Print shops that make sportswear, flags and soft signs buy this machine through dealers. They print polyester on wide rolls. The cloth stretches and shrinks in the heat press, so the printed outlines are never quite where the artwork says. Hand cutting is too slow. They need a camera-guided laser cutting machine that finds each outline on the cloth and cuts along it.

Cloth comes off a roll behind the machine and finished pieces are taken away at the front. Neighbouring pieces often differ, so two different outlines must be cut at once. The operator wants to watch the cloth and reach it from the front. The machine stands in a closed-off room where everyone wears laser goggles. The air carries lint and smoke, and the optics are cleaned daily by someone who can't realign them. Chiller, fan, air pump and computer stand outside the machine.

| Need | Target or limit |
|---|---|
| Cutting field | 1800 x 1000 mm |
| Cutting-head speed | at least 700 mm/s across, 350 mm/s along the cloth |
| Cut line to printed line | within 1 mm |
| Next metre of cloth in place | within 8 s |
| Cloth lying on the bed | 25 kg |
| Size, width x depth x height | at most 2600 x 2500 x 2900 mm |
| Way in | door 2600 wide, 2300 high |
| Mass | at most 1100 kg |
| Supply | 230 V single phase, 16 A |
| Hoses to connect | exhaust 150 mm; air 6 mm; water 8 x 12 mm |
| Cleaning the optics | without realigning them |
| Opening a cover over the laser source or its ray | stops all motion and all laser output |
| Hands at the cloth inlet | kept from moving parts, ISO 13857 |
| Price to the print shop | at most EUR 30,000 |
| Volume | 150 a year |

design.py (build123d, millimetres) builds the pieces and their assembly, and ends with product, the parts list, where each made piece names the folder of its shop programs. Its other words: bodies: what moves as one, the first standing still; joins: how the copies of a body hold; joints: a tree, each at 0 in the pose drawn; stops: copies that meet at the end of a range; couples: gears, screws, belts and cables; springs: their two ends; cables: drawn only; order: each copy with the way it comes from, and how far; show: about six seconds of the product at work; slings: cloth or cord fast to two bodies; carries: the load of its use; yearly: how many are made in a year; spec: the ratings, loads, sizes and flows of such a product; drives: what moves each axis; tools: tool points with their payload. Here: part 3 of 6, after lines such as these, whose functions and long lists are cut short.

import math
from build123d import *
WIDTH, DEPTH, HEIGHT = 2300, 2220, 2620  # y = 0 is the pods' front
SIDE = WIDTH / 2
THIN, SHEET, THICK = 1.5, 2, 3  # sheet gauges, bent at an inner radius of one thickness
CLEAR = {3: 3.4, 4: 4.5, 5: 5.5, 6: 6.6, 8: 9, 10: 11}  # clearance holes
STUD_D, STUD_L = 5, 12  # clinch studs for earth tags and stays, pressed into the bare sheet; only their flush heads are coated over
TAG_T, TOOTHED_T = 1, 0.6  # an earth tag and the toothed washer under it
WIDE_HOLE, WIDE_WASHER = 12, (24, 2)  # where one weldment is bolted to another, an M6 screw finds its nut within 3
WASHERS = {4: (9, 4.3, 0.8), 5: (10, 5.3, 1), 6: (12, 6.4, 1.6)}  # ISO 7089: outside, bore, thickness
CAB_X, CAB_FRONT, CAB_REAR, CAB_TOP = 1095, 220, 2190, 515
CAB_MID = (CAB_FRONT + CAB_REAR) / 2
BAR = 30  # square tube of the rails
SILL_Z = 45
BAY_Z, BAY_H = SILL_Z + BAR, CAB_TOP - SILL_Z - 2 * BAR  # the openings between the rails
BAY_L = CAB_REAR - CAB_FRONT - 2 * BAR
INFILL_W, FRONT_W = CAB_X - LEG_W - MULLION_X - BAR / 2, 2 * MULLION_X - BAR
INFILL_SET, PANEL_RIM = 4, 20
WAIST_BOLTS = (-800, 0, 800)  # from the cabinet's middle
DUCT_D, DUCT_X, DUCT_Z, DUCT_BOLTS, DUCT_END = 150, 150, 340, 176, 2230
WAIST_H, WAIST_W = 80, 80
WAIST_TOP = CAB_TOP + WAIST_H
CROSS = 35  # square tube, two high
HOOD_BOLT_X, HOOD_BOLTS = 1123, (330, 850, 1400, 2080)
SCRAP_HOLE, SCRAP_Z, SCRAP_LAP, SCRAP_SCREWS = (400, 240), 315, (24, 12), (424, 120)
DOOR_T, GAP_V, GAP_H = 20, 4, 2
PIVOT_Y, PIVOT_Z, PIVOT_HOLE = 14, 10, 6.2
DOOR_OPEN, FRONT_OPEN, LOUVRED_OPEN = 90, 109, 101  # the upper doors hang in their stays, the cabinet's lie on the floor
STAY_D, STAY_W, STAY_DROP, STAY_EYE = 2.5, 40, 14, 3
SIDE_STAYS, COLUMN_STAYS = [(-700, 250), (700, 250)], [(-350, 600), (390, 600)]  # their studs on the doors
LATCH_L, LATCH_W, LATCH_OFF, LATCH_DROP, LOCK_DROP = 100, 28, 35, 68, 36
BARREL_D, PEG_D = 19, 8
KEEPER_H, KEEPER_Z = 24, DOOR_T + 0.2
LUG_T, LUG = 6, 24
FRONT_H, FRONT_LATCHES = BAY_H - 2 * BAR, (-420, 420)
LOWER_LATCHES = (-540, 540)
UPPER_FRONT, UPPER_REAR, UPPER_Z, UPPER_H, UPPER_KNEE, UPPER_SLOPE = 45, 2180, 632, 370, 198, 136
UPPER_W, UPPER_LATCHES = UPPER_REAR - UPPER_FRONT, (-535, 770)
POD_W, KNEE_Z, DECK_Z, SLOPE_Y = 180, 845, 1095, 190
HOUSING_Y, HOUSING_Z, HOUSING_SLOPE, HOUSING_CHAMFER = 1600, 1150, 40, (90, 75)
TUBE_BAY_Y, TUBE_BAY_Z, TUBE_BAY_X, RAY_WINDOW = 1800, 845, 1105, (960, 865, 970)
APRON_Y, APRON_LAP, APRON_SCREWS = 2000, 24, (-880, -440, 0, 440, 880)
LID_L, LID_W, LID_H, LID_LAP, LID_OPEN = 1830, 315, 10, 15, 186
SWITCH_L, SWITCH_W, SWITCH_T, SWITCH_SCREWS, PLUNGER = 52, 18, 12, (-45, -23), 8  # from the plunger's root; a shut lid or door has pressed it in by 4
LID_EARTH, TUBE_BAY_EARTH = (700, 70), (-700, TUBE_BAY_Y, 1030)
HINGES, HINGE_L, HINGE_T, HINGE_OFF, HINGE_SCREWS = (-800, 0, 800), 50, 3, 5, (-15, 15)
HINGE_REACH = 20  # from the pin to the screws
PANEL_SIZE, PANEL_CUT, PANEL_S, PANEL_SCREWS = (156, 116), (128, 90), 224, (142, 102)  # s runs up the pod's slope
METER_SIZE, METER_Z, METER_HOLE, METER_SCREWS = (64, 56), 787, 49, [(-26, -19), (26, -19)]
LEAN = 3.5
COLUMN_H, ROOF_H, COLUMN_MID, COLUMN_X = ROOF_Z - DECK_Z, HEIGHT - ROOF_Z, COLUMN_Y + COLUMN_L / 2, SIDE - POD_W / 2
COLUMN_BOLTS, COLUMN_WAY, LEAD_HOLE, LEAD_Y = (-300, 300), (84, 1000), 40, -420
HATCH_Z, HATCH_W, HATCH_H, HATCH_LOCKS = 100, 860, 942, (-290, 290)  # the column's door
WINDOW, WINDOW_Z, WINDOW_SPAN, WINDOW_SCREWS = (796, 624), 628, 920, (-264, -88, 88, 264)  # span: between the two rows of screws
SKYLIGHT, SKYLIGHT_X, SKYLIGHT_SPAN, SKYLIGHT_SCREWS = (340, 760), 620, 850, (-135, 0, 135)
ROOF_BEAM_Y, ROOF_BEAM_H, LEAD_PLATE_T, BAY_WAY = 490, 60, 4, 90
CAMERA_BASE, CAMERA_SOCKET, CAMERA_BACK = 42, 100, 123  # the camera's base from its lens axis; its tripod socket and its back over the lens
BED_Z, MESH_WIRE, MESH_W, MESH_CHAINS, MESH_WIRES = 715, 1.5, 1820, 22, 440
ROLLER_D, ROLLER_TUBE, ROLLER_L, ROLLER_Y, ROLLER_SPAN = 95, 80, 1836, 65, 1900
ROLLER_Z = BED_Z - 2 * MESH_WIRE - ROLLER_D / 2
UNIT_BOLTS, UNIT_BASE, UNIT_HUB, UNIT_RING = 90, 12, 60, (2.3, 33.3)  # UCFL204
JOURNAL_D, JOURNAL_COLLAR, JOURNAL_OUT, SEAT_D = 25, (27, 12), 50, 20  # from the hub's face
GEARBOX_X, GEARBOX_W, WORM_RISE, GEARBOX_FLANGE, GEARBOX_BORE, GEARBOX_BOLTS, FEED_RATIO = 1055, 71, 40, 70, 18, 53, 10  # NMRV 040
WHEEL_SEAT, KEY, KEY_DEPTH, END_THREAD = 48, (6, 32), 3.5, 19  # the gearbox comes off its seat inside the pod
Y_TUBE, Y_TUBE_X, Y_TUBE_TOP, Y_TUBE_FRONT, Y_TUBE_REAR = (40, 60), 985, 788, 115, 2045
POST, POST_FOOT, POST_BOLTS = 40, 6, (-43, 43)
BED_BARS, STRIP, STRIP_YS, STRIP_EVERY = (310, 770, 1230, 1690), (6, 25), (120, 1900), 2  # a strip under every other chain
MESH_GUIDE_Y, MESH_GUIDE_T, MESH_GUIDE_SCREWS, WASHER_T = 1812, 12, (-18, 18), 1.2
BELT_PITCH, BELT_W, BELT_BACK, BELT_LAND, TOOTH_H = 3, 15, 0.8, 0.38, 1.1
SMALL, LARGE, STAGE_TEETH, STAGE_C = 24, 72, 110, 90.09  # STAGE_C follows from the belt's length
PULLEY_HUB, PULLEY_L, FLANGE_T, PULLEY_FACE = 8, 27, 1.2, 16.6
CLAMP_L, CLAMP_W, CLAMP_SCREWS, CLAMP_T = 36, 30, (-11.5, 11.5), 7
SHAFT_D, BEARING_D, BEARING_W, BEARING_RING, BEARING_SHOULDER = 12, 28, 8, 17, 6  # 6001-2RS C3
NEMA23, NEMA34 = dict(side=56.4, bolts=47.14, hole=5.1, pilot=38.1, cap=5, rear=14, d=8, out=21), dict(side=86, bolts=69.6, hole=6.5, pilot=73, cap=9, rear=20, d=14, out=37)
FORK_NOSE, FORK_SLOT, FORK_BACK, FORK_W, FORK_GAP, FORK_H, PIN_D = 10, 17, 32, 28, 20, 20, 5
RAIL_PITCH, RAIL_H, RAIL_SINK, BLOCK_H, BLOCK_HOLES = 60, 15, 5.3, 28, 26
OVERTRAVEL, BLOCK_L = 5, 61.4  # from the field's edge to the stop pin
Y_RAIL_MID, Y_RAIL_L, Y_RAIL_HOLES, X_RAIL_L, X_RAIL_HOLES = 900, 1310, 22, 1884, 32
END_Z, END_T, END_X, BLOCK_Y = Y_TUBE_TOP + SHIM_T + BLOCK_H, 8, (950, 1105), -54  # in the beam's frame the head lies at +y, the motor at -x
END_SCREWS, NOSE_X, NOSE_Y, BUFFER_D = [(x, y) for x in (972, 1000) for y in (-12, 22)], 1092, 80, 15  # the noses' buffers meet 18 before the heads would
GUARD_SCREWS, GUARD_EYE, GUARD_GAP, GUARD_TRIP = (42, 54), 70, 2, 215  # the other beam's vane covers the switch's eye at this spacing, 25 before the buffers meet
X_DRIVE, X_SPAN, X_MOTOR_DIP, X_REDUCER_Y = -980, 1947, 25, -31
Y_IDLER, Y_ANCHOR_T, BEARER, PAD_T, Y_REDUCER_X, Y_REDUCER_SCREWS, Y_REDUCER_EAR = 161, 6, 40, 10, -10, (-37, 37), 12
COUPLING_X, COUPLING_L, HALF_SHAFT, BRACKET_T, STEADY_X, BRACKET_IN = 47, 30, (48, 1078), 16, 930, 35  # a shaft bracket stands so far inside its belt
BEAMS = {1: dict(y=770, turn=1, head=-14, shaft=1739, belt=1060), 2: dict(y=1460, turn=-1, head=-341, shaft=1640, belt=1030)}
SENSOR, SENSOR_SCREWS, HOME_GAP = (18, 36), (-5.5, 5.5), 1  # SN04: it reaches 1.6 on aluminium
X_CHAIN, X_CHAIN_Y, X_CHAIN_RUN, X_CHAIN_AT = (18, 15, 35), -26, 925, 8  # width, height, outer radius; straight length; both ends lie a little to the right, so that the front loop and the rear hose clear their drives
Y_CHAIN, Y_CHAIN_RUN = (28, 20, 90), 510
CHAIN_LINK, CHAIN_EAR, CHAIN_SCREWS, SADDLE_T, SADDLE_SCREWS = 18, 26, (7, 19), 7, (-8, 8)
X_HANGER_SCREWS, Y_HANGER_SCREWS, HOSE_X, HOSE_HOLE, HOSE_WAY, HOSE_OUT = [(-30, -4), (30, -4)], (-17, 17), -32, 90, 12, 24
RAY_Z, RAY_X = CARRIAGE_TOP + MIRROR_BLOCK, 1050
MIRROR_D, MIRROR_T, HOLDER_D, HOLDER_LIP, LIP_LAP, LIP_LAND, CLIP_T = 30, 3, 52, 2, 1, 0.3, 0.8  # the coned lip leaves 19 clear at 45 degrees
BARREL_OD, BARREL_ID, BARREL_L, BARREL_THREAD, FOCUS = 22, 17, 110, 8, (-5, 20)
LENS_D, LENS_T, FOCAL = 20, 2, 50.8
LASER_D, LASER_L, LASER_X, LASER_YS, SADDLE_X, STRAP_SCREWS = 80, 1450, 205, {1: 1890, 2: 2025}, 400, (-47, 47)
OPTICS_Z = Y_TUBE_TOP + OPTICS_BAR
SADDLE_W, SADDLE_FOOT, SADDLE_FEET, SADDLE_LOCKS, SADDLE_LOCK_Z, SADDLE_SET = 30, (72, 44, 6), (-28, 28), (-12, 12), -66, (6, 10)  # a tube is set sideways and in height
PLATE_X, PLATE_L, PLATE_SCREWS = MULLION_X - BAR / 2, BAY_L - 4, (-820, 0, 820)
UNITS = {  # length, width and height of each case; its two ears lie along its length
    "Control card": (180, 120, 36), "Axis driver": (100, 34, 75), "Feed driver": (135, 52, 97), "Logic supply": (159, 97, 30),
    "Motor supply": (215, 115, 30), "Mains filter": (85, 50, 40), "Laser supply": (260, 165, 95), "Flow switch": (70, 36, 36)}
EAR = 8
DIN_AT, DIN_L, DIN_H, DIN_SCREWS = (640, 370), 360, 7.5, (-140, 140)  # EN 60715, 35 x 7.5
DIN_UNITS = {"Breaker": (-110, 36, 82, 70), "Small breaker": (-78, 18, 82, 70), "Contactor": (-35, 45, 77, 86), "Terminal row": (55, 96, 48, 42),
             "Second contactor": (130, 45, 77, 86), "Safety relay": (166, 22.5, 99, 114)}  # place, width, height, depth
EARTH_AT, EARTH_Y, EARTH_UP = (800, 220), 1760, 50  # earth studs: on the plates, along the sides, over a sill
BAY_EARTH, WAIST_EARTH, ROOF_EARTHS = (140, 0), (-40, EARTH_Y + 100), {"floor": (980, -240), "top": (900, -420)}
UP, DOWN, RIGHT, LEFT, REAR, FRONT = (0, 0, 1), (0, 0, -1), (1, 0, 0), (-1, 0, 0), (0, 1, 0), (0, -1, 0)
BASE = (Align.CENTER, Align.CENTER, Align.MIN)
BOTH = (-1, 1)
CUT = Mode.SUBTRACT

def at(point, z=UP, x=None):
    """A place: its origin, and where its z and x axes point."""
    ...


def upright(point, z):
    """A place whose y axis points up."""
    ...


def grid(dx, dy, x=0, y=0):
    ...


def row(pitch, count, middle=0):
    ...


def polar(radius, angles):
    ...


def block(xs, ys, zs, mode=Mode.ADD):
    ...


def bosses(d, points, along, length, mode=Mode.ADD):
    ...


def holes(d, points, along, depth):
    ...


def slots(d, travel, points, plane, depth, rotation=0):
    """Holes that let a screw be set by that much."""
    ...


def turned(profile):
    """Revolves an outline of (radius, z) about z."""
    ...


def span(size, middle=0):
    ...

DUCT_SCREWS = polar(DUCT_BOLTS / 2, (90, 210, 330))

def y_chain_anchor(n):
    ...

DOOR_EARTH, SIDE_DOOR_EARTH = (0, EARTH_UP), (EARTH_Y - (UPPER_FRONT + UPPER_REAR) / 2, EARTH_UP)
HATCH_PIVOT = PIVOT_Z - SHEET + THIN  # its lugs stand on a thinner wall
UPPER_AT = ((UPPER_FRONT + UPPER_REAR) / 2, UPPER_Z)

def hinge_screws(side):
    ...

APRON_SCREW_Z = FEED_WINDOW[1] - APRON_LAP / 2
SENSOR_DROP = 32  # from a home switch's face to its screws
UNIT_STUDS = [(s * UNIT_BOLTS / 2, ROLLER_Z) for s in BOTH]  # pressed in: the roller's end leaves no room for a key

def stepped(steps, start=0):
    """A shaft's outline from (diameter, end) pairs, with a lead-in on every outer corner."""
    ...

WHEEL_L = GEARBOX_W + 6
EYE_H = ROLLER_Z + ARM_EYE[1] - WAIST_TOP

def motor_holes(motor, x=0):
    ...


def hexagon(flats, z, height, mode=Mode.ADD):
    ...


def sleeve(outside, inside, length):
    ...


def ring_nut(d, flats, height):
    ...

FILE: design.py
def grommet(hole, t):
    """The sheet lies under z = 0."""
    r, lip, thick = hole / 2, 4, 2.2
    with BuildPart() as ring:
        turned([(r - lip, thick), (r + lip, thick), (r + lip, 0), (r, 0), (r, -t), (r + lip, -t), (r + lip, -t - thick), (r - lip, -t - thick)])
    return ring.part


def make_deck_grommet():
    return grommet(LEAD_HOLE, SHEET)


def make_roof_grommet():
    return grommet(LEAD_HOLE, THIN)


def make_bay_grommet():
    return grommet(BAY_WAY, SHEET)


def make_plate_grommet():
    return grommet(LEAD_HOLE, THICK)


def stay_ends(door_h, stud_y):
    """A stay's eyes, on its bracket's stud and on the door's, and how far apart they are when the door lies level."""
    top = Vector(-STAY_W, door_h - STAY_DROP, KEEPER_Z - STAY_EYE / 2)
    end = Vector(0, stud_y, THIN + STAY_EYE / 2)
    return top, end, round((top - end.rotate(Axis((0, PIVOT_Y, PIVOT_Z), LEFT), DOOR_OPEN)).length)


STAYS = {"Side stay": stay_ends(UPPER_H, SIDE_STAYS[0][1]), "Column stay": stay_ends(HATCH_H, COLUMN_STAYS[0][1])}


def stay(top, end, length):
    """A wire rope that hangs slack in the shut door."""
    r = math.hypot(STAY_W, top.Z - end.Z) / 2
    low = (top.Y + end.Y + math.pi * r - length) / 2
    a, b = Vector(top.X, low, top.Z), Vector(end.X, low, end.Z)
    with BuildPart() as rope:
        with BuildLine() as way:
            Line(top - (0, 12, 0), a)
            ThreePointArc(a, (a + b) / 2 - (0, r, 0), b)
            Line(b, end - (0, 12, 0))
        with BuildSketch(Plane(top - (0, 12, 0), z_dir=FRONT)) as section:
            Circle(STAY_D / 2)
        sweep(section.sketch, way.wire())
        with BuildSketch(Plane(top), Plane(end)) as eyes:
            Circle(6)
            Rectangle(6, 20, align=(Align.CENTER, Align.MAX))
            Circle(CLEAR[STUD_D] / 2, mode=CUT)
        extrude(eyes.sketch, amount=STAY_EYE / 2, both=True)
    return rope.part


def make_side_stay():
    return stay(*STAYS["Side stay"])


def make_column_stay():
    return stay(*STAYS["Column stay"])


TONGUE_Z = KEEPER_Z + SHEET + 0.2


def lock_barrel():
    """z = 0 is the door's face, z runs inward."""
    bosses(BARREL_D, [(0, 0, 0)], UP, DOOR_T - 1)
    holes(8.1, [(0, 0, 2)], UP, DOOR_T)


def make_latch():
    with BuildPart() as latch:
        with BuildSketch():
            with Locations((-LATCH_OFF, 0)):
                SlotOverall(LATCH_L, LATCH_W)
        extrude(amount=-5)
        fillet(latch.edges().group_by(Axis.Z)[0], 2)
        with BuildSketch(Plane.XY.offset(-5)):  # the seam round the flush lever
            with Locations((-LATCH_OFF, 0)):
                SlotOverall(LATCH_L - 10, LATCH_W - 10)
                SlotOverall(LATCH_L - 12, LATCH_W - 12, mode=CUT)
        extrude(amount=1.5, mode=CUT)
        bosses(PEG_D, [(-2 * LATCH_OFF, 0, 0)], UP, 8)
        lock_barrel()
    return latch.part


def make_lock():
    with BuildPart() as lock:
        turned([(0, -4), (10, -4), (12, -2), (12, 0), (0, 0)])
        block(span(2), span(9), (-4, -1), CUT)
        lock_barrel()
    return lock.part


def make_latch_nut():
    return ring_nut(BARREL_D, 22, 4)


def make_latch_spindle():
    with BuildPart() as spindle:
        bosses(8, [(0, 0, 2)], UP, TONGUE_Z - 2)
        block(span(5.4), span(5.4), (TONGUE_Z, TONGUE_Z + 2.8))
        holes(4, [(0, 0, TONGUE_Z + 2.8)], DOWN, 10)
    return spindle.part


def tongue(drop):
    with BuildPart() as cam:
        with BuildSketch(Plane.XY.offset(TONGUE_Z)):
            with Locations((0, (drop - 20) / 2)):
                SlotCenterToCenter(drop - 20, 18, rotation=90)
            Rectangle(5.5, 5.5, mode=CUT)
        extrude(amount=3)
    return cam.part


def make_latch_tongue():
    return tongue(LATCH_DROP)


def make_lock_tongue():
    return tongue(LOCK_DROP + 2)


def hinge_leaf(side, z, knuckles, root):
    """A cranked cabinet hinge: the pin is the x axis, the leaf's back lies at z, its plate begins at root."""
    with BuildPart() as leaf:
        block(span(HINGE_L), (side * root, side * (HINGE_REACH + 7)), (z, z + HINGE_T))
        for x0, x1 in knuckles:
            bosses(8, [(x0, 0, 0)], RIGHT, x1 - x0)
            block((x0, x1), (0, side * root), (z, max(z + HINGE_T, 0)))
        holes(CLEAR[4], [(x, side * HINGE_REACH, z) for x in HINGE_SCREWS], UP, HINGE_T)
    return leaf.part


def make_hinge_base():
    with BuildPart() as base:
        add(hinge_leaf(-1, -LID_H - HINGE_T, [(-HINGE_L / 2, -10), (10, HINGE_L / 2)], 3.5))
        bosses(4, [(-10, 0, 0)], RIGHT, 20)
    return base.part


def make_hinge_leaf():
    with BuildPart() as leaf:
        add(hinge_leaf(1, -HINGE_T, [span(19.8)], 5))
        holes(4.1, [(-10, 0, 0)], RIGHT, 20)
    return leaf.part


# ---------------------------------------------------------------- bought drive parts
def rail_section(play):
    w, waist = 7.5 + play, 5.5 + play
    half = [(w, -play), (w, 6.8), (waist, 8.7), (waist, 10.2), (w, 12), (w, RAIL_H + play)]
    return half + [(-y, z) for y, z in half[::-1]]


def rail(length, count):
    with BuildPart() as bar:
        with BuildSketch(Plane.YZ):
            Polygon(*rail_section(0), align=None)
        extrude(amount=length / 2, both=True)
        with Locations(*[(x, 0, RAIL_H) for x in row(RAIL_PITCH, count)]):
            CounterBoreHole(CLEAR[4] / 2, 7.5 / 2, RAIL_SINK)
    return bar.part


def make_x_rail():
    return rail(X_RAIL_L, X_RAIL_HOLES)


def make_y_rail():
    return rail(Y_RAIL_L, Y_RAIL_HOLES)


def make_rail_block():
    with BuildPart() as carriage:
        block(span(39.4), span(34), (4.3, BLOCK_H))
        block(span(BLOCK_L), span(33), (4.3, BLOCK_H - 1.2))  # end caps and wipers
        with BuildSketch(Plane.YZ):
            Polygon(*rail_section(0.03), align=None)
        extrude(amount=40, both=True, mode=CUT)
        holes(4, [(x, y, BLOCK_H) for x, y in grid(BLOCK_HOLES, BLOCK_HOLES)], DOWN, 5)
    return carriage.part


def make_bearing_outer_ring():
    return sleeve(BEARING_D, BEARING_RING + 0.2, BEARING_W)


def make_bearing_inner_ring():
    return sleeve(BEARING_RING + 0.1, SHAFT_D, BEARING_W)


def make_bearing_housing():  # UCFL204
    with BuildPart() as housing:
        with BuildSketch():
            Circle(UNIT_HUB / 2)
            with Locations(*[(s * UNIT_BOLTS / 2, 0) for s in BOTH]):
                Circle(11.5)
            make_hull()
        extrude(amount=UNIT_BASE)
        Cylinder(UNIT_HUB / 2, 25.5, align=BASE)
        holes(28.3, [(0, 0, 0)], UP, 26)
        holes(12, [(s * UNIT_BOLTS / 2, 0, 0) for s in BOTH], UP, UNIT_BASE)
    return housing.part


GRUB_Z = UNIT_RING[1] - 4.3


def make_bearing_insert():
    with BuildPart() as ring:
        bosses(28.2, [(0, 0, UNIT_RING[0])], UP, UNIT_RING[1] - UNIT_RING[0])
        holes(SEAT_D, [(0, 0, 0)], UP, UNIT_RING[1])
        holes(6, [(0, 0, GRUB_Z)], REAR, 20)
    return ring.part


def stepper(motor, length):
    """The flange's face lies on z = 0, the shaft points up."""
    side, bolts, cap = motor["side"], motor["bolts"], motor["cap"]
    with BuildPart() as case:
        with BuildSketch():
            Rectangle(side, side)
            chamfer(vertices(), side / 14)
        extrude(amount=-length)
        for x, y in grid(2, 2):
            block((x * (bolts / 2 - motor["hole"] - 0.5), x * side), (y * (bolts / 2 - motor["hole"] - 0.5), y * side), (-length, -cap), CUT)
        bosses(motor["pilot"], [(0, 0, 0)], UP, 1.6)
        holes(motor["hole"], motor_holes(motor), DOWN, cap)
        holes(0.58 * side, [(0, 0, -cap)], DOWN, length - cap - motor["rear"] / 2)  # the stator's bore
        holes(motor["d"] + 0.1, [(0, 0, 2)], DOWN, length - 1)
        block(span(14), (-side / 2 - 4, 1 - side / 2), (2 - length, motor["rear"] - length - 2))  # socket for the lead
    return case.part


def rotor(motor, length):
    d, out, cap = motor["d"], motor["out"], motor["cap"]
    with BuildPart() as shaft:
        turned(stepped([(d, motor["rear"] / 2 + 1 - length), (0.58 * motor["side"] - 0.6, -cap - 1), (d, out)], 3.5 - length))
        block(span(d), (d / 2 - 0.5, d), (3, out), CUT)
    return shaft.part


X_MOTOR_L, Y_MOTOR_L, FEED_MOTOR_L = 56, 76, 80


def make_x_motor():
    return stepper(NEMA23, X_MOTOR_L)


def make_x_rotor():
    return rotor(NEMA23, X_MOTOR_L)


def make_y_motor():
    return stepper(NEMA23, Y_MOTOR_L)


def make_y_rotor():
    return rotor(NEMA23, Y_MOTOR_L)


def make_feed_motor():
    return stepper(NEMA34, FEED_MOTOR_L)


def make_feed_rotor():
    return rotor(NEMA34, FEED_MOTOR_L)


WORM_SCREW = 7.5  # from the motor's face


def make_gearbox():
    """The hollow shaft's axis is z; the worm lies along x, above it."""
    with BuildPart() as case:
        with BuildSketch():
            with Locations((0, 10.5)):
                RectangleRounded(100, 121, 12)
        extrude(amount=GEARBOX_W / 2, both=True)
        block((GEARBOX_FLANGE - 12, GEARBOX_FLANGE), span(NEMA34["side"], WORM_RISE), span(NEMA34["side"]))
        bosses(56, [(45, WORM_RISE, 0)], RIGHT, 15)
        holes(30.1, [(0, 0, -GEARBOX_W)], UP, 2 * GEARBOX_W)
        holes(62, [(0, 0, -13)], UP, 26)
        holes(24.1, [(GEARBOX_FLANGE, WORM_RISE, 0)], LEFT, GEARBOX_FLANGE + 42)
        holes(NEMA34["pilot"] + 0.1, [(GEARBOX_FLANGE, WORM_RISE, 0)], LEFT, 2.5)
        holes(6, [(GEARBOX_FLANGE, y + WORM_RISE, z) for y, z in motor_holes(NEMA34)], LEFT, 12)
        holes(6, [(GEARBOX_FLANGE - WORM_SCREW, WORM_RISE, 0)], REAR, NEMA34["side"])  # way to the worm's set screw
        holes(6, [(x, y, GEARBOX_W / 2) for x, y in grid(GEARBOX_BOLTS, GEARBOX_BOLTS)], DOWN, 12)
    return case.part


def make_worm_wheel():
    with BuildPart() as wheel:
        turned(stepped([(30, -12), (60, 12), (30, WHEEL_L / 2)], -WHEEL_L / 2))
        holes(GEARBOX_BORE, [(0, 0, -GEARBOX_W)], UP, 2 * GEARBOX_W)
        block(span(KEY[0] + 0.05), (0, GEARBOX_BORE / 2 + 2.8), span(2 * GEARBOX_W), CUT)
    return wheel.part

def make_worm():
    """z = 0 is the motor's face; its bore takes the motor's shaft with its flat."""
    d = NEMA34["d"]
    with BuildPart() as worm:
        turned(stepped([(24, 42), (19, 98), (24, GEARBOX_FLANGE + 41)], 3.5))
        with BuildSketch():
            Circle(d / 2)
            with Locations((0, d - 0.5)):
                Rectangle(d, d, mode=CUT)
        extrude(amount=NEMA34["out"] + 1, mode=CUT)
        holes(4, [(0, 0, WORM_SCREW)], REAR, 12)
    return worm.part


def pitch_radius(teeth):
    return teeth * BELT_PITCH / (2 * math.pi)


def toothed_rim(teeth, z):
    """The large pulley has one flange, and slides into its belt."""
    r = pitch_radius(teeth) - BELT_LAND
    with BuildSketch(Plane.XY.offset(z + FLANGE_T)) as rim:
        Circle(r)
        with PolarLocations(r, teeth):
            Polygon((0.2, 1.15), (-TOOTH_H - 0.2, 0.6), (-TOOTH_H - 0.2, -0.6), (0.2, -1.15), align=None, mode=CUT)
    extrude(rim.sketch, amount=PULLEY_FACE)
    bosses(2 * round(r + 2), [(0, 0, z)] + [(0, 0, z + FLANGE_T + PULLEY_FACE)] * (teeth != LARGE), UP, FLANGE_T)


def pulley(teeth, bore, hub):
    """The hub's end lies on z = 0; the set screw points along y."""
    with BuildPart() as wheel:
        Cylinder(hub / 2, PULLEY_HUB, align=BASE)
        toothed_rim(teeth, PULLEY_HUB)
        holes(bore, [(0, 0, 0)], UP, PULLEY_L)
        holes(4, [(0, 0, PULLEY_HUB / 2)], REAR, hub)
        if teeth == LARGE:
            holes(13, polar(21, range(0, 360, 60)), UP, PULLEY_L)
    return wheel.part


def make_motor_pulley():
    return pulley(SMALL, NEMA23["d"], 18)


def make_drive_pulley():
    return pulley(SMALL, SHAFT_D, 22)


def make_large_pulley():
    return pulley(LARGE, SHAFT_D, 24)


def make_idler():
    with BuildPart() as wheel:
        toothed_rim(SMALL, -PULLEY_FACE / 2 - FLANGE_T)
        Cylinder(10.1 / 2, FORK_GAP, mode=CUT)
    return wheel.part


def make_idler_core():  # the inner rings of its two bearings
    return sleeve(10, PIN_D + 0.02, FORK_GAP - 0.1)


COUPLING_D, COUPLING_SLIT, PINCH_X, PINCH_SEAT, COUPLING_SCREWS = 30, 1.5, 10, 4, (-8, 8)


def make_coupling():
    """A slit clamp on two round ends: slackened, it lets a beam be set square."""
    with BuildPart() as coupling:
        turned(stepped([(COUPLING_D, COUPLING_L / 2)], -COUPLING_L / 2))
        Cylinder(SHAFT_D / 2, COUPLING_L, mode=CUT)
        block((0, COUPLING_D), span(COUPLING_SLIT), span(COUPLING_L), CUT)
        block((0, COUPLING_D), (0, COUPLING_D), span(COUPLING_SLIT), CUT)
        for d, y, way in ((4, 0, FRONT), (CLEAR[4], 0, REAR), (7.5, PINCH_SEAT, REAR)):
            holes(d, [(PINCH_X, y, z) for z in COUPLING_SCREWS], way, COUPLING_D / 2)
    return coupling.part


def belt(teeth1, teeth2, centres, count):
    """Round pulleys at the origin and at x = centres, with a tooth at the far side of each."""
    r1, r2 = pitch_radius(teeth1), pitch_radius(teeth2)
    a = math.asin((r1 - r2) / centres)
    wrap, run = r1 * (math.pi / 2 + a), centres * math.cos(a)

    def point(s, h):  # s along the upper half of the pitch line, h outside it
        if s < wrap:
            return -(r1 + h) * math.cos(s / r1), (r1 + h) * math.sin(s / r1)
        if s < wrap + run:
            return (r1 + h) * math.sin(a) + (s - wrap) * math.cos(a), (r1 + h) * math.cos(a) - (s - wrap) * math.sin(a)
        turn = math.pi / 2 - a - (s - wrap - run) / r2
        return centres + (r2 + h) * math.cos(turn), (r2 + h) * math.sin(turn)

    tooth = [(0.45, -BELT_LAND - TOOTH_H), (0.9, -BELT_LAND), (BELT_PITCH - 0.9, -BELT_LAND), (BELT_PITCH - 0.45, -BELT_LAND - TOOTH_H)]
    upper = [point(k * BELT_PITCH + s, h) for k in range(count // 2) for s, h in tooth]
    teeth = Wire.make_polygon(upper + [(x, -y) for x, y in upper[::-1]])
    p, q = point(wrap, BELT_BACK), point(wrap + run, BELT_BACK)
    with BuildPart() as loop:
        with BuildLine() as back:
            Line(p, q)
            ThreePointArc(q, (centres + r2 + BELT_BACK, 0), (q[0], -q[1]))
            Line((q[0], -q[1]), (p[0], -p[1]))
            ThreePointArc((p[0], -p[1]), (-r1 - BELT_BACK, 0), p)
        extrude(Face(back.wire(), [teeth]).moved(Pos(Z=-BELT_W / 2)), amount=BELT_W, dir=UP)
    return loop.part


def make_stage_belt():
    return belt(LARGE, SMALL, STAGE_C, STAGE_TEETH)


def belt_teeth(centres):
    return 2 * centres // BELT_PITCH + SMALL


def long_belt(centres):  # cut from the roll; its ends meet in the clamp
    return belt(SMALL, SMALL, centres, belt_teeth(centres))


def make_x_belt():
    return long_belt(X_SPAN)


def make_front_y_belt():
    return long_belt(BEAMS[1]["shaft"] - Y_IDLER)


def make_rear_y_belt():
    return long_belt(BEAMS[2]["shaft"] - Y_IDLER)


def make_belt_clamp():
    """Its grooved face, at z = 0, lies on the belt's land."""
    with BuildPart() as clamp:
        with BuildSketch(Plane.XZ):
            Rectangle(CLAMP_L, CLAMP_T, align=(Align.CENTER, Align.MIN))
            with GridLocations(BELT_PITCH, 0, CLAMP_L // BELT_PITCH + 1, 1):
                Polygon((-1, 0), (1, 0), (0.55, TOOTH_H + 0.1), (-0.55, TOOTH_H + 0.1), align=None, mode=CUT)
        extrude(amount=CLAMP_W / 2, both=True)
        holes(CLEAR[4], [(0, y, 0) for y in CLAMP_SCREWS], UP, CLAMP_T)
    return clamp.part


def drag_chain(chain, run, lead):
    """The fixed end is the origin and the loop lies at -x; the moving end stands lead beyond the fixed one."""
    width, height, r = chain
    loop = (lead - run) / 2
    with BuildPart() as links:
        for inset, across, mode in ((0, width, Mode.ADD), (2, width - 5, CUT)):
            with BuildSketch(Plane(at((loop, 0, r), FRONT))):
                Circle(r - inset)
                Circle(r - height + inset, mode=CUT)
                Rectangle(2 * r, 2 * r, align=(Align.MIN, Align.CENTER), mode=CUT)
                for y, length in ((inset - r, -loop), (r - height + inset, lead - loop)):
                    with Locations((0, y)):
                        Rectangle(length, height - 2 * inset, align=Align.MIN)
            extrude(amount=across / 2, both=True, mode=mode)
        gaps = [(loop + x, 0, z) for z, end in ((height, -loop), (2 * r, lead - loop)) for x in range(CHAIN_LINK, int(end) - CHAIN_LINK, CHAIN_LINK)]
        with Locations(*gaps):
            Box(CHAIN_LINK / 2, width - 5, 5, mode=CUT)
        block((0, CHAIN_EAR), span(width), (0, 2))
        holes(CLEAR[4], [(x, 0, 0) for x in CHAIN_SCREWS], UP, 2)
    return links.part


def make_front_x_chain():
    return drag_chain(X_CHAIN, X_CHAIN_RUN, BEAMS[1]["head"] + 12)


def make_rear_x_chain():
    return drag_chain(X_CHAIN, X_CHAIN_RUN, 12 - BEAMS[2]["head"])


def y_chain_lead(n):
    return y_chain_anchor(n) - BEAMS[n]["y"] - BEAMS[n]["turn"] * BLOCK_Y + 12


def make_left_y_chain():
    return drag_chain(Y_CHAIN, Y_CHAIN_RUN, y_chain_lead(1))


def make_right_y_chain():
    return drag_chain(Y_CHAIN, Y_CHAIN_RUN, y_chain_lead(2))


def chain_end(chain):
    """The moving end's link; its top lies on z = 0."""
    with BuildPart() as link:
        block(span(26), span(chain[0] + 4.6), (-SADDLE_T - chain[1], 0))
        block(span(26), span(chain[0] + 0.6), (-SADDLE_T - chain[1], -SADDLE_T), CUT)
        holes(3, [(x, 0, 0) for x in SADDLE_SCREWS], DOWN, SADDLE_T)
    return link.part


def make_x_chain_end():
    return chain_end(X_CHAIN)


def make_y_chain_end():
    return chain_end(Y_CHAIN)


MESH_CHAIN_XS = row((MESH_W - 14) / (MESH_CHAINS - 1), MESH_CHAINS)
STRIP_XS = [s * x for x in MESH_CHAIN_XS[:MESH_CHAINS // 2:STRIP_EVERY] for s in BOTH]
STRIP_TOP = ROLLER_Z + ROLLER_D / 2


def make_mesh_chains():
    """The rows of eyes that link the cross wires, each drawn as one band; x runs from the front roller to the rear one."""
    with BuildPart() as chains:
        with BuildSketch(*[Plane.XY.offset(z) for z in MESH_CHAIN_XS]):
            with Locations((ROLLER_SPAN / 2, 0)):
                SlotCenterToCenter(ROLLER_SPAN, ROLLER_D + 2 * MESH_WIRE)
                SlotCenterToCenter(ROLLER_SPAN, ROLLER_D, mode=CUT)
        extrude(amount=2, both=True)
    return chains.part


def make_mesh_wires():
    with BuildSketch() as path:
        with Locations((ROLLER_SPAN / 2, 0)):
            SlotCenterToCenter(ROLLER_SPAN, ROLLER_D + 3 * MESH_WIRE)
    loop = path.sketch.wire()
    with BuildPart() as wires:
        with BuildSketch(Plane.XY.offset(-MESH_W / 2)):
            with Locations(*[loop @ (k / MESH_WIRES) for k in range(MESH_WIRES)]):
                Circle(MESH_WIRE / 2)
        extrude(amount=MESH_W)
    return wires.part


# ---------------------------------------------------------------- bought optics
def make_mirror():
    with BuildPart() as disc:
        Cylinder(MIRROR_D / 2, MIRROR_T, align=BASE)
    return disc.part


def make_lens():  # plano-convex, its crown up
    with BuildPart() as lens:
        with BuildSketch(Plane.XZ):
            with BuildLine():
                Polyline((0, LENS_T + 0.5), (0, 0), (LENS_D / 2, 0), (LENS_D / 2, LENS_T), (BARREL_ID / 2, LENS_T))
                TangentArc((0, LENS_T + 0.5), (BARREL_ID / 2, LENS_T), tangent=(1, 0))
            make_face()
        revolve(axis=Axis.Z)
    return lens.part


def o_ring(outside):
    with BuildPart() as ring:
        Torus((outside - 1.5) / 2, 1.5 / 2)
    return ring.part


def make_lens_ring():
    return o_ring(LENS_D)


def make_mirror_ring():
    return o_ring(MIRROR_D)


ELBOW_OUT = (13, 21)


def make_air_elbow():  # M5, for 6 mm hose
    with BuildPart() as elbow:
        bosses(5, [(0, 0, 0)], DOWN, 4)
        hexagon(8, 0, 4)
        bosses(9, [(0, 0, 4)], UP, ELBOW_OUT[0] - 4)
        bosses(12, [(-5, 0, ELBOW_OUT[0])], RIGHT, ELBOW_OUT[1] + 5)
        holes(6.1, [(ELBOW_OUT[1], 0, ELBOW_OUT[0])], LEFT, 17)
        holes(3.5, [(ELBOW_OUT[1], 0, ELBOW_OUT[0])], LEFT, ELBOW_OUT[1] + 2.5)
        holes(2.5, [(0, 0, -4)], UP, ELBOW_OUT[0] + 4)
    return elbow.part


NIPPLE_Z, NIPPLE_R = LASER_L / 2 - 50, 42


def make_laser_tube():
    """Gas jacket, water jacket and bore; it fires along +z."""
    end, r = LASER_L / 2 - 20, LASER_D / 2
    with BuildPart() as glass:
        half = [(17, end), (17, end - 70), (r, end - 110)]
        turned([(0, -end), *[(x, -z) for x, z in half], *half[::-1], (0, end)])
        room = [(15, end - 113), (r - 2.5, end - 113)]
        with BuildSketch(Plane.XZ):
            Polygon(*[(x, -z) for x, z in room], *room[::-1], align=None)
        revolve(axis=Axis.Z, mode=CUT)
        bosses(9, [(0, 0, s * NIPPLE_Z) for s in BOTH], REAR, NIPPLE_R)
        holes(9, [(0, 0, -end)], UP, 2 * end)
    return glass.part


def make_laser_cap():  # mirror cell and electrode
    with BuildPart() as cap:
        turned([(5, 20), (5, 17), (0, 17), (0, 0), (19, 0), (19, 14), (14, 20)])
    return cap.part


def make_anode_boot():
    """Covers the anode's cap and the glass behind it; the lead enters from below. Its neck is drawn at its free size, and is stretched 6 % on the glass."""
    with BuildPart() as boot:
        turned([(16, -25), (23, -25), (23, 23), (0, 23), (0, 20), (19, 20), (19, 0), (16, -3)])
        holes(7.2, [(0, 0, 7)], REAR, 23)
    return boot.part


SADDLE_H = RAY_Z - OPTICS_Z


def make_saddle_foot():  # the tube's axis is x; the saddle is locked to its upright
    length, width, t = SADDLE_FOOT
    with BuildPart() as foot:
        block(span(length), span(width), (-SADDLE_H, t - SADDLE_H))
        block((SADDLE_W / 2, SADDLE_W / 2 + t), span(width), (-SADDLE_H, SADDLE_LOCK_Z + 14))
        slots(CLEAR[5], SADDLE_SET[0], [(x, 0) for x in SADDLE_FEET], Plane.XY.offset(-SADDLE_H), t, 90)
        slots(CLEAR[5], SADDLE_SET[1], [(y, SADDLE_LOCK_Z) for y in SADDLE_LOCKS], Plane.YZ.offset(SADDLE_W / 2), t, 90)
    return foot.part


def make_tube_saddle():  # the tube's axis is x
    with BuildPart() as saddle:
        block(span(SADDLE_W), span(2 * STRAP_SCREWS[1] + 12), (-LASER_D / 2 - 12, -1))
        block(span(SADDLE_W), span(SADDLE_FOOT[1]), (SADDLE_LOCK_Z - 14, -1))
        holes(LASER_D, [(-SADDLE_W / 2, 0, 0)], RIGHT, SADDLE_W)
        holes(5, [(SADDLE_W / 2, y, SADDLE_LOCK_Z) for y in SADDLE_LOCKS], LEFT, 14)
        holes(4, [(0, y, -1) for y in STRAP_SCREWS], DOWN, 14)
    return saddle.part


def make_tube_strap():
    with BuildPart() as strap:
        bosses(LASER_D + 6, [(-10, 0, 0)], RIGHT, 20)
        block(span(20), span(2 * STRAP_SCREWS[1] + 12), (0, 4))
        block(span(20), span(2 * LASER_D), (-LASER_D, 0), CUT)
        holes(LASER_D, [(-10, 0, 0)], RIGHT, 20)
        holes(CLEAR[4], [(0, y, 0) for y in STRAP_SCREWS], UP, 4)
    return strap.part


def make_camera():
    """It looks down: z = 0 is the lens's front, its base faces +y."""
    with BuildPart() as camera:
        with BuildSketch(Plane.XY.offset(75)):
            with Locations((-8, CAMERA_BASE - 38)):
                RectangleRounded(130, 76, 10)
            with Locations((0, CAMERA_BASE - 80)):
                RectangleRounded(50, 40, 10)
        extrude(amount=CAMERA_BACK - 75)
        fillet(camera.edges().group_by(Axis.Z)[-1], 5)
        with BuildSketch(Plane.XY.offset(52)):
            with Locations((-57, CAMERA_BASE - 38)):
                RectangleRounded(32, 76, 10)
        extrude(amount=23)
        turned([(0, 4), (26, 4), (29, 0), (32, 0), (32, 14), (34, 16), (34, 62), (31, 64), (31, 75), (0, 75)])
        holes(6.35, [(0, CAMERA_BASE, CAMERA_SOCKET)], FRONT, 7)
    return camera.part


LAMP_Z = 57


def lamp(screws):
    """An LED batten on two feet, whose screws are that far apart; it shines toward z = 0."""
    half = screws / 2
    with BuildPart() as batten:
        bosses(26, [(25 - half, 0, LAMP_Z)], RIGHT, screws - 50)
        for s in BOTH:
            block((s * (half - 25), s * (half - 22)), span(27), (0, LAMP_Z + 14))
            block((s * (half - 25), s * (half + 10)), span(27), (0, 5))
        holes(4, [(s * half, 0, 0) for s in BOTH], UP, 5)
    return batten.part


def make_column_lamp():
    return lamp(WINDOW_SPAN)


def make_roof_lamp():
    return lamp(SKYLIGHT_SPAN)


# ---------------------------------------------------------------- bought electrics
def make_home_switch():
    """Inductive; its sensing face lies on y = 0 and looks along +y."""
    side, length = SENSOR
    with BuildPart() as switch:
        block(span(side), (-length - 6, 0), (0, side))
        block(span(side), (-length - 6, 2 - SENSOR_DROP), (5, side), CUT)
        holes(3.2, [(x, -SENSOR_DROP - 6, 0) for x in SENSOR_SCREWS], UP, 5)
    return switch.part


def plunger_switch():
    """As a shut lid or door holds it; y = 0 is the plunger's root."""
    with BuildPart() as switch:
        block(span(SWITCH_W), (-SWITCH_L, 0), (0, SWITCH_T))
        bosses(6, [(0, 0, SWITCH_T / 2)], REAR, PLUNGER)
        holes(3.2, [(0, y, 0) for y in SWITCH_SCREWS], UP, SWITCH_T)
    return switch.part


def make_guard_switch():
    """Inductive; its eye looks up, near the nose's tip."""
    side = SENSOR[0]
    with BuildPart() as switch:
        block(span(side), (GUARD_SCREWS[0] - 6, GUARD_EYE + side / 2), (0, 5))
        block(span(side), span(side, GUARD_EYE), (0, side))
        holes(3.2, [(0, y, 0) for y in GUARD_SCREWS], UP, 5)
    return switch.part


def make_lid_switch():
    return plunger_switch()


def make_hatch_switch():
    return plunger_switch()


def make_door_switch():
    return plunger_switch()


def cased_unit(name, terminals, fins=0):
    """A case on two ears, with a row of plug-in terminals along its edges."""
    length, width, height = UNITS[name]
    with BuildPart() as unit:
        block(span(length), span(width), (0, height))
        block(span(length + 4 * EAR), span(min(width, 30)), (0, 2))
        holes(CLEAR[3], [(s * (length / 2 + EAR), 0, 0) for s in BOTH], UP, 2)
        for s in terminals:
            block(span(length - 12), (s * width / 2, s * (width / 2 - 14)), (height - 12, height), CUT)
            holes(3.5, [(x, s * (width / 2 - 7), height - 12) for x in row(7.5, int(length / 7.5) - 3)], DOWN, 4)
        if fins:
            with Locations(*[(x, 0, height) for x in row(9, fins)]):
                Box(4, width / 3, 4, mode=CUT)
    return unit.part


def make_control_card():
    return cased_unit("Control card", BOTH)


def make_axis_driver():
    return cased_unit("Axis driver", [1])


def make_feed_driver():
    return cased_unit("Feed driver", [1], 10)


def make_logic_supply():
    return cased_unit("Logic supply", [-1], 12)


def make_motor_supply():
    return cased_unit("Motor supply", [-1], 18)


def make_mains_filter():
    return cased_unit("Mains filter", BOTH)


def make_laser_supply():
    return cased_unit("Laser supply", [-1], 20)


def make_flow_switch():
    length, _, height = UNITS["Flow switch"]
    with BuildPart() as switch:
        add(cased_unit("Flow switch", []))
        bosses(10, [(-length / 2 - 3, 0, height - 10)], RIGHT, length + 6)
        holes(7, [(-length, 0, height - 10)], RIGHT, 2 * length)
    return switch.part


def make_din_rail():
    with BuildPart() as hat:
        block(span(DIN_L), span(27), (0, DIN_H))
        block(span(DIN_L), span(35), (DIN_H - 1, DIN_H))
        block(span(DIN_L), span(25), (1, DIN_H), CUT)
        holes(CLEAR[4], [(x, 0, 0) for x in DIN_SCREWS], UP, 1)
    return hat.part


def din_unit(name, poles):
    _, width, height, depth = DIN_UNITS[name]
    with BuildPart() as unit:
        block(span(width), span(height), (DIN_H - 4, depth * 0.7))
        block(span(width), span(height * 0.55), (DIN_H, depth))
        block(span(width), span(35), (DIN_H - 1, DIN_H), CUT)
        block(span(width), span(34), (0, DIN_H), CUT)
        holes(4.5, [(x, s * height * 0.39, depth * 0.7) for x in row(width / poles, poles) for s in BOTH], DOWN, 6)
    return unit.part


def make_breaker():
    return din_unit("Breaker", 2)


def make_small_breaker():
    return din_unit("Small breaker", 2)


def make_contactor():
    return din_unit("Contactor", 4)


def make_safety_relay():
    return din_unit("Safety relay", 4)


def make_terminal_row():
    return din_unit("Terminal row", 12)


def make_earth_tag():
    with BuildPart() as tag:
        with BuildSketch():
            Circle(6)
            Rectangle(6, 22, align=(Align.CENTER, Align.MIN))
            Circle(5.3 / 2, mode=CUT)
        extrude(amount=TAG_T)
    return tag.part


PANEL_T, PANEL_DEEP, SCREEN, SCREEN_AT = 8, 24, (64, 52), (-20, 17)
PANEL_KEYS = [*[(x, y) for x in row(17, 5, -10) for y in (-24, -40)], *grid(17, 16, 52.5, -32), (54, -8), (-63, -34),
              (47, 24), *[(47 + x, 24 + y) for x, y in polar(16, range(0, 360, 90))]]


def make_keypad():
    with BuildPart() as panel:
        with BuildSketch():
            RectangleRounded(*PANEL_SIZE, 5)
        extrude(amount=PANEL_T)
        chamfer(panel.edges().group_by(Axis.Z)[-1], 3)
        block(span(PANEL_CUT[0] - 4), span(PANEL_CUT[1] - 4), (-PANEL_DEEP, 0))
        block(span(SCREEN[0], SCREEN_AT[0]), span(SCREEN[1], SCREEN_AT[1]), (PANEL_T - 2, PANEL_T), CUT)
        holes(3, grid(*PANEL_SCREWS), UP, 5)
    return panel.part


def make_screen():
    with BuildPart() as screen:
        block(span(SCREEN[0], SCREEN_AT[0]), span(SCREEN[1], SCREEN_AT[1]), (PANEL_T - 2, PANEL_T - 0.5))
    return screen.part


def make_panel_keys():
    with BuildPart() as pad:
        with BuildSketch(Plane.XY.offset(PANEL_T)):
            with Locations(*PANEL_KEYS):
                RectangleRounded(12, 11, 3)
        extrude(amount=1)
    return pad.part


def button_body(bezel, height):
    """M22 x 1.5; z = 0 is the panel's face."""
    with BuildPart() as body:
        turned([(0, -14), (11, -14), (11, 0), (bezel / 2, 0), (bezel / 2, height - 1), (bezel / 2 - 1, height), (11.3, height), (11.3, height - 4), (0, height - 4)])
    return body.part


def make_switch_bezel():
    return button_body(30, 11)


def make_switch_button():
    with BuildPart() as button:
        turned([(0, 7), (11.2, 7), (11.2, 13), (9, 14.5), (0, 15)])
    return button.part


def make_stop_collar():
    return button_body(42, 12)


def make_stop_head():
    with BuildPart() as head:
        turned([(0, 8), (11.2, 8), (11.2, 18), (20, 18), (20, 33), (0, 33)])
        fillet(head.edges().group_by(Axis.Z)[-1], 7)
    return head.part


def make_contact_block():
    """With the fixing ring; z = 0 meets the panel's back."""
    with BuildPart() as contacts:
        bosses(29, [(0, 0, 0)], DOWN, 14)
        block(span(30), span(36), (-44, -14))
        holes(22, [(0, 0, 0)], DOWN, 13)
        holes(5, [(x, y, -44) for x, y in grid(14, 24)], UP, 3)
    return contacts.part


def make_potentiometer():  # M10 x 0.75 bush; z = 0 meets the panel's back
    with BuildPart() as pot:
        turned([(0, -14), (12, -14), (12, 0), (5, 0), (5, 7), (3, 7), (3, 18), (0, 18)])
    return pot.part


def make_potentiometer_nut():
    return ring_nut(10, 13, 2)


def make_current_knob():
    with BuildPart() as knob:
        turned([(7.8, 0), (13, 0), (13, 4), (10, 16), (0, 16), (0, 13), (2.97, 13), (2.97, 3), (7.8, 3)])  # tight on the shaft
        holes(5, [(x, y, 4) for x, y in polar(13, range(30, 360, 60))], UP, 12)
    return knob.part


def make_meter():
    with BuildPart() as meter:
        block(span(METER_SIZE[0]), span(METER_SIZE[1]), (0, 10))
        chamfer(meter.edges().group_by(Axis.Z)[-1], 1.5)
        block(span(METER_SIZE[0] - 8), (-8, METER_SIZE[1] / 2 - 4), (8, 10), CUT)  # the dial
        with Locations(*[Pos(0, -14, 8) * Rot(Z=a) * Pos(0, 30) for a in range(-40, 41, 10)]):
            Box(0.8, 4, 0.8, mode=CUT)
        block(span(0.8), (-8, 14), (8, 8.6))  # its needle
        bosses(9, [(0, -17, 10)], UP, 1.5)  # zero screw
        bosses(METER_HOLE - 1, [(0, 0, 0)], DOWN, 28)
        bosses(4, [(x, 0, -28) for x in (-12, 12)], DOWN, 10)
        holes(3, METER_SCREWS, UP, 6)
    return meter.part


def make_data_socket():  # M22 x 1
    with BuildPart() as socket:
        turned([(0, -26), (11, -26), (11, 0), (13, 0), (13, 2), (0, 2)])
        block(span(13), span(11), (-10, 2), CUT)
    return socket.part


def make_socket_nut():
    return ring_nut(22, 25, 4)


# ---------------------------------------------------------------- how it goes together
places, motor_seats, earth_tags, bodies = {}, {}, {}, {"frame": []}
joins, joints, couples, stops, slings, springs, drives, tools, flows, order, cables = ([] for _ in range(11))
HERE, HALF_TURN = Location(), Rot(Z=180)
STANCE = Rot(Z=-90)
HAND = {-1: "left", 1: "right"}


def level(points, z):
    return [(x, y, z) for x, y in points]


# Walls too thin to tap get their nuts and studs before they go in: the part, its places, and the way that its z points
INSERTS = {
    "Top rail": [("Rivet nut M6", [(0, y, BAR) for y in WAIST_BOLTS], UP)],
    "Plate rail": [("Rivet nut M5", [(-BAR / 2, y, BAR / 2) for y in PLATE_SCREWS], LEFT)],
    "Bed bearer": [("Rivet nut M6", [(s * Y_TUBE_X + x, 0, CROSS) for s in BOTH for x in POST_BOLTS], UP)],
    "Bed side": [("Rivet nut M5", [(0, MESH_GUIDE_Y + y, 0) for y in MESH_GUIDE_SCREWS], UP)],
    "Deck tube": [("Rivet nut M6", [(0, COLUMN_MID + y, 0) for y in COLUMN_BOLTS], UP)],
    **{cleat: [("Rivet nut M6", [(0, y, 0) for y in COLUMN_BOLTS], DOWN)] for cleat in ("Roof cleat", "Cover cleat")},
    "Exhaust panel": [("Clinch nut M4", [(s * DUCT_X + x, DUCT_Z - BAY_Z + y, SHEET) for s in BOTH for x, y in DUCT_SCREWS], UP)],
    "Control plate": [("Clinch nut M4", [(DIN_AT[0] + x, DIN_AT[1], -THICK) for x in DIN_SCREWS], DOWN)],
    **{f"{HAND[s].title()} waist": [("Clinch nut M6", [(s * (HOOD_BOLT_X - SIDE), y, WAIST_H - THICK) for y in HOOD_BOLTS], DOWN),
                                    ("Clinch nut M4", [(s * (NOSE_X - SIDE), y_chain_anchor(n) - y, WAIST_H - THICK) for y in CHAIN_SCREWS], DOWN)] for s, n in zip(BOTH, BEAMS)},
    "Hopper front": [("Clinch nut M4", level(grid(*SCRAP_SCREWS, 0, SCRAP_Z), THIN), UP)],
    "Tube housing": [("Clinch nut M4", level(hinge_screws(-1), HOUSING_Z - SHEET), DOWN), ("Clinch nut M4", [(x, DEPTH - SHEET, APRON_SCREW_Z) for x in APRON_SCREWS], FRONT)],
    "Roller bracket": [("Bearing stud", UNIT_STUDS, UP)],
    "Gearbox bracket": [("Clinch nut M6", [(THICK, 0, EYE_H)], RIGHT)],
    "Lid": [("Clinch nut M4", [(x, y - TUBE_BAY_Y, SHEET) for x, y in hinge_screws(1)], UP)],
    "Y hanger": [("Clinch nut M4", [(0, y, -SHEET) for y in Y_HANGER_SCREWS], DOWN)],
    "Stay bracket": [("White stud", [(0, -STAY_DROP, KEEPER_Z + SHEET)], DOWN)],
    "Column door": [("White stud", COLUMN_STAYS, UP)],
    **{f"{hand.title()} side door": [("Blue stud", SIDE_STAYS, UP)] for hand in HAND.values()},
}
# Earth studs: each is capped, and masked with a pad of 20 round it, before coating. The stud, its place, whose y is the way that its tag points, and the sheet's thickness
EARTHS = {
    "Bay floor": ("White stud", Pos(BAY_EARTH), THIN), "Louvred door": ("Blue stud", Pos(DOOR_EARTH), THIN), "Column door": ("White stud", Pos(DOOR_EARTH), THIN),
    "Right waist": ("White stud", Pos(WAIST_EARTH) * Rot(Z=90), THICK), "Tube bay": ("White stud", upright(TUBE_BAY_EARTH, REAR), SHEET), "Lid": ("Blue stud", Pos(LID_EARTH), SHEET),
    "Roof floor": ("White stud", Pos(ROOF_EARTHS["floor"]) * HALF_TURN, THIN), "Roof top": ("White stud", at((*ROOF_EARTHS["top"], ROOF_H), DOWN, LEFT), THIN),
}
for s, hand in HAND.items():
    EARTHS[f"{hand.title()} side door"] = ("Blue stud", Pos(-s * SIDE_DOOR_EARTH[0], EARTH_UP), THIN)
    EARTHS[f"{hand.title()} side wall"] = ("White stud", at((-s * EARTH_Y, WAIST_TOP, SIDE - HOOD_BOLT_X), REAR, (0, 0, -s)), SHEET)
    EARTHS[f"{hand.title()} column wall"] = ("White stud", Pos(DOOR_EARTH) * Rot(Z=-90 * s), THIN)
WASHER_THICKNESS = {"Shaft washer": WIDE_WASHER[1], "Guide washer": WASHER_T, **{f"Washer M{d}": t for d, (*_, t) in WASHERS.items()}}


class Bench:
    """A stage of the assembly. It has a frame of its own, and lists the copies, joins and steps that are added in it."""

    def __init__(self, frame=HERE, body="frame", steps=None):
        self.frame, self.body, self.steps = frame, body, [] if steps is None else steps

    def on(self, place=HERE, body=None):
        """The same stage, seen from another place or for another body."""
        return Bench(self.frame * place, body or self.body, self.steps)

    def aside(self, place=HERE, body=None):
        """A group that is built first and then fitted as one."""
        return Bench(self.frame * place, body or self.body)

    def point(self, p=(0, 0, 0)):
        return [round(c, 3) for c in (STANCE * self.frame * Pos(p)).position]

    def way(self, v):
        return [round(c, 5) for c in (STANCE * self.frame * Pos(v)).position - (STANCE * self.frame).position]

    def copy(self, piece, place=HERE, body=None):
        places.setdefault(piece, []).append(STANCE * self.frame * place)
        name = f"{piece}-{len(places[piece])}"
        bodies.setdefault(body or self.body, []).append(name)
        return name

    def step(self, names, way=UP, travel=100):
        """way is where the copies come from: a direction, a list of moves, or a word for what is closed in place."""
        if isinstance(way, str):
            how = {"in_place": way}
        elif isinstance(way, list):
            how = {"path": [self.way(move) for move in way]}
        else:
            how = {"from": self.way(way), "travel": travel}
        self.steps.append({"put": names, **(how if self.steps else {})})
        return names

    def put(self, piece, place=HERE, way=UP, travel=100, body=None, **joined):
        name = self.copy(piece, place, body)
        joins.extend([name, other, how] for how, others in joined.items() for other in others)
        if piece not in INSERTS and piece not in EARTHS:
            return self.step([name], way, travel)[0]
        alone = self.aside(place, body)
        alone.step([name])
        for part, points, side in INSERTS.get(piece, ()):
            copies = alone.several(part, [at(p, side) for p in points], *((-Vector(side), 35) if "stud" in part else (side, 20)))
            joins.extend([copy, name, "crimp" if "Rivet" in part else "press"] for copy in copies)
        if piece in EARTHS:
            part, seat, t = EARTHS[piece]
            alone.on(seat).put(part, HERE, DOWN, 20, press=[name])
            alone.on(seat * Pos(Z=t)).earth(name)
        self.fit(f"{piece.lower()} with inserts", alone, way, travel)
        return name

    def earth(self, sheet):
        self.put("Toothed washer", HERE, UP, 20)
        earth_tags[sheet] = seat = self.on(Pos(Z=TOOTHED_T))
        seat.put("Earth tag", HERE, UP, 20)
        seat.put("Nut M5", Pos(Z=TAG_T), UP, 20)

    def several(self, piece, spots, way=UP, travel=100):
        return self.step([self.copy(piece, place) for place in spots], way, travel)

    def screw(self, piece, points, head=UP, then=()):
        """then: the further moves out of a closed room."""
        length = int(piece.rpartition("x")[2]) + 12 if piece[-1].isdigit() and "x" in piece.split()[-1] else 30
        return self.several(piece, [at(p, head) for p in points], [Vector(head) * length, *then] if then else head, length)

    def bolt(self, piece, washer, points, head=UP, then=()):
        """Washers on these points, and screws through them."""
        self.several(washer, [at(p, head) for p in points], [Vector(head) * 20, *then] if then else head, 20)
        return self.screw(piece, [Vector(p) + Vector(head) * WASHER_THICKNESS[washer] for p in points], head, then)

    def grommets(self, piece, points, sheet, way=UP):
        joins.extend([ring, sheet, "snap"] for ring in self.several(piece, [Pos(p) for p in points], way, 30))

    def fit(self, title, group, way=UP, travel=100):
        title = f"{title} {sum(step.get('group', '').rpartition(' ')[0] == title for step in order) + 1}"
        order.append({"group": title, "steps": group.steps})
        self.step(["@" + title], way, travel)

    def joint(self, name, kind, point, axis, moves=None, **more):
        joints.append({"name": name, "type": kind, "on": self.body, "moves": moves or name, "at": self.point(point), "axis": self.way(axis), **more})
        return moves or name


def weld(these, those):
    """MIG on tubes and plates; TIG stitches on sheet, ground flush where they show."""
    joins.extend([a, b, "weld"] for a in these for b in those)


def stop(joint, value, *between):
    stops.append({"joint": joint, "at": value, "between": list(between)})


# Doors. Each frame lies on the outer face at the middle of the sill; latches are the barrels' x.
def column_wall(s):
    return Pos(s * SIDE, COLUMN_MID, DECK_Z) * Rot(Y=-s * LEAN) * upright((0, 0, 0), (-s, 0, 0))


def barrels(middles, hand=1):
    return [hand * (x + math.copysign(LATCH_OFF, x)) for x in middles]


DOORS = {"front door": dict(piece="Front door", frame=upright((0, CAB_FRONT, BAY_Z + BAR), REAR), w=FRONT_W, h=FRONT_H, latches=barrels(FRONT_LATCHES), opens=FRONT_OPEN, studs=[])}
for s, hand in HAND.items():
    DOORS[f"{hand} louvred door"] = dict(piece="Louvred door", frame=upright((s * CAB_X, CAB_MID, BAY_Z), (-s, 0, 0)), w=BAY_L, h=BAY_H, latches=barrels(LOWER_LATCHES),
                                         opens=LOUVRED_OPEN, studs=[])
    DOORS[f"{hand} side door"] = dict(piece=f"{hand.title()} side door", frame=upright((s * SIDE, *UPPER_AT), (-s, 0, 0)), w=UPPER_W, h=UPPER_H, latches=barrels(UPPER_LATCHES, -s),
                                      opens=DOOR_OPEN, studs=SIDE_STAYS, stay="Side stay")
    DOORS[f"{hand} column door"] = dict(piece="Column door", frame=column_wall(s) * Pos(Y=HATCH_Z), w=HATCH_W, h=HATCH_H, latches=HATCH_LOCKS,
                                        opens=DOOR_OPEN, studs=COLUMN_STAYS, stay="Column stay", hand=s)


def door_frame(bench, name, header, wall=None):
    """Welds a door's keepers and its stays' brackets under its header and, on a sheet wall of that thickness, its two lugs."""
    door = DOORS[name]
    bench = bench.on(door["frame"])
    door["keepers"] = [bench.put("Keeper", Pos(x, door["h"]), FRONT, 40, weld=[header]) for x in door["latches"]]
    for x, _ in door["studs"]:
        bench.put("Stay bracket", Pos(x - STAY_W, door["h"]), FRONT, 40, weld=[header])
    for s in BOTH if wall else ():
        bench.put("Pivot lug", at((s * door["w"] / 2, PIVOT_Y, wall + LUG / 2 - 1), (s, 0, 0), (0, s, 0)), UP, 30, weld=[header])

def hang_door(shop, name):
    door, locked = DOORS[name], "hand" in DOORS[name]
    kind, barrel_y, pivot_z = ("Lock", door["h"] - LOCK_DROP, HATCH_PIVOT) if locked else ("Latch", door["h"] - LATCH_DROP, PIVOT_Z)
    leaf, shop = shop.aside(door["frame"], name), shop.on(door["frame"])
    panel, pairs, turned_open = leaf.put(door["piece"]), [], {}
    door["panel"] = panel
    for x, _ in door["studs"]:
        slings.append([shop.put(door["stay"], Pos(X=x), DOWN, 40), "frame", name])
        shop.screw("Nut M5", [(x - STAY_W, door["h"] - STAY_DROP, KEEPER_Z - STAY_EYE)], DOWN)
    for k, x in enumerate(door["latches"], 1):
        seat = leaf.on(Pos(x, barrel_y))
        pairs.append(seat.step([seat.copy(kind, HERE if x > 0 else HALF_TURN), seat.copy(f"{kind} spindle", body=f"{name} latch {k}")], DOWN, 40))
        seat.put("Latch nut", Pos(Z=THIN), UP, 40)
    shop.fit("door", leaf, DOWN)

    def way_out(x, y, z):
        """From a place in the door's frame: across the empty bay, up through the lid's opening, out of the pod and over the bed, or down the column and through the deck's lead hole."""
        if "louvred" in name:
            return [(0, 0, 600), (0, 600, 0)]
        if "side" in name and (door["frame"] * Pos(X=x)).position.Y > TUBE_BAY_Y:
            under_lid = (door["frame"].inverse() * Pos(Y=TUBE_BAY_Y + LID_W / 2)).position.X
            return [(0, door["h"] - LATCH_DROP - y, 0), (0, 0, 48 - z), (0, 110, 0), (0, 0, 400), (under_lid - x, 0, 0), (0, 300, 0)][y > PIVOT_Y:]
        if "side" in name and y == PIVOT_Y:
            return [(0, 150, 0), (0, 0, 30 - z), (-math.copysign(450, x), 0, 0), (0, 170, 0), (0, 0, 400), (0, 400, 0)]
        if not locked:
            return []
        hole = (door["frame"].inverse() * Pos(door["hand"] * COLUMN_X, COLUMN_MID + LEAD_Y, DECK_Z)).position
        return [(0, 0, 45 - z), (0, 60 - y, 0), (hole.X - x, 0, 0), (0, 0, hole.Z - 45), (0, hole.Y - 150, 0), (0, 0, 400)]

    for s in BOTH:
        x = s * door["w"] / 2
        from_above = [(0, 0, 100), (0, 600, 0)] if name == "front door" else []
        shop.screw("Shoulder screw", [(x, PIVOT_Y, pivot_z)], (-s, 0, 0), from_above or way_out(x - s * 30, PIVOT_Y, pivot_z))
    for x, y in door["studs"]:
        shop.on(body=name).screw("Nut M5", [(x, y, THIN + STAY_EYE)], UP, way_out(x, y, THIN + STAY_EYE + 30))
    for k, (x, pair) in enumerate(zip(door["latches"], pairs), 1):
        latch = f"{name} latch {k}"
        seat = shop.on(Pos(x, barrel_y), latch)
        seat.put(f"{kind} tongue", HERE, [(0, 0, 10), *way_out(x, barrel_y, TONGUE_Z + 10)])
        seat.screw("Button screw M4x8", [(0, 0, TONGUE_Z + 3)], UP, way_out(x, barrel_y, TONGUE_Z + 23))
        turned_open[seat.on(body=name).joint(latch, "hinge", (0, 0, 0), UP, range=[0, 90], holds_by=pair)] = 90  # its key holds it
    shop.joint(name, "hinge", (0, PIVOT_Y, pivot_z), LEFT, range=[0, door["opens"]], after=turned_open, holds_by="hand")
    stop(name, 0, panel, door["keepers"][0])


# Cabinet
RAIL_ZS = (SILL_Z, CAB_TOP - BAR)
REAR_FACE = upright((0, CAB_REAR - INFILL_SET, BAY_Z), FRONT)
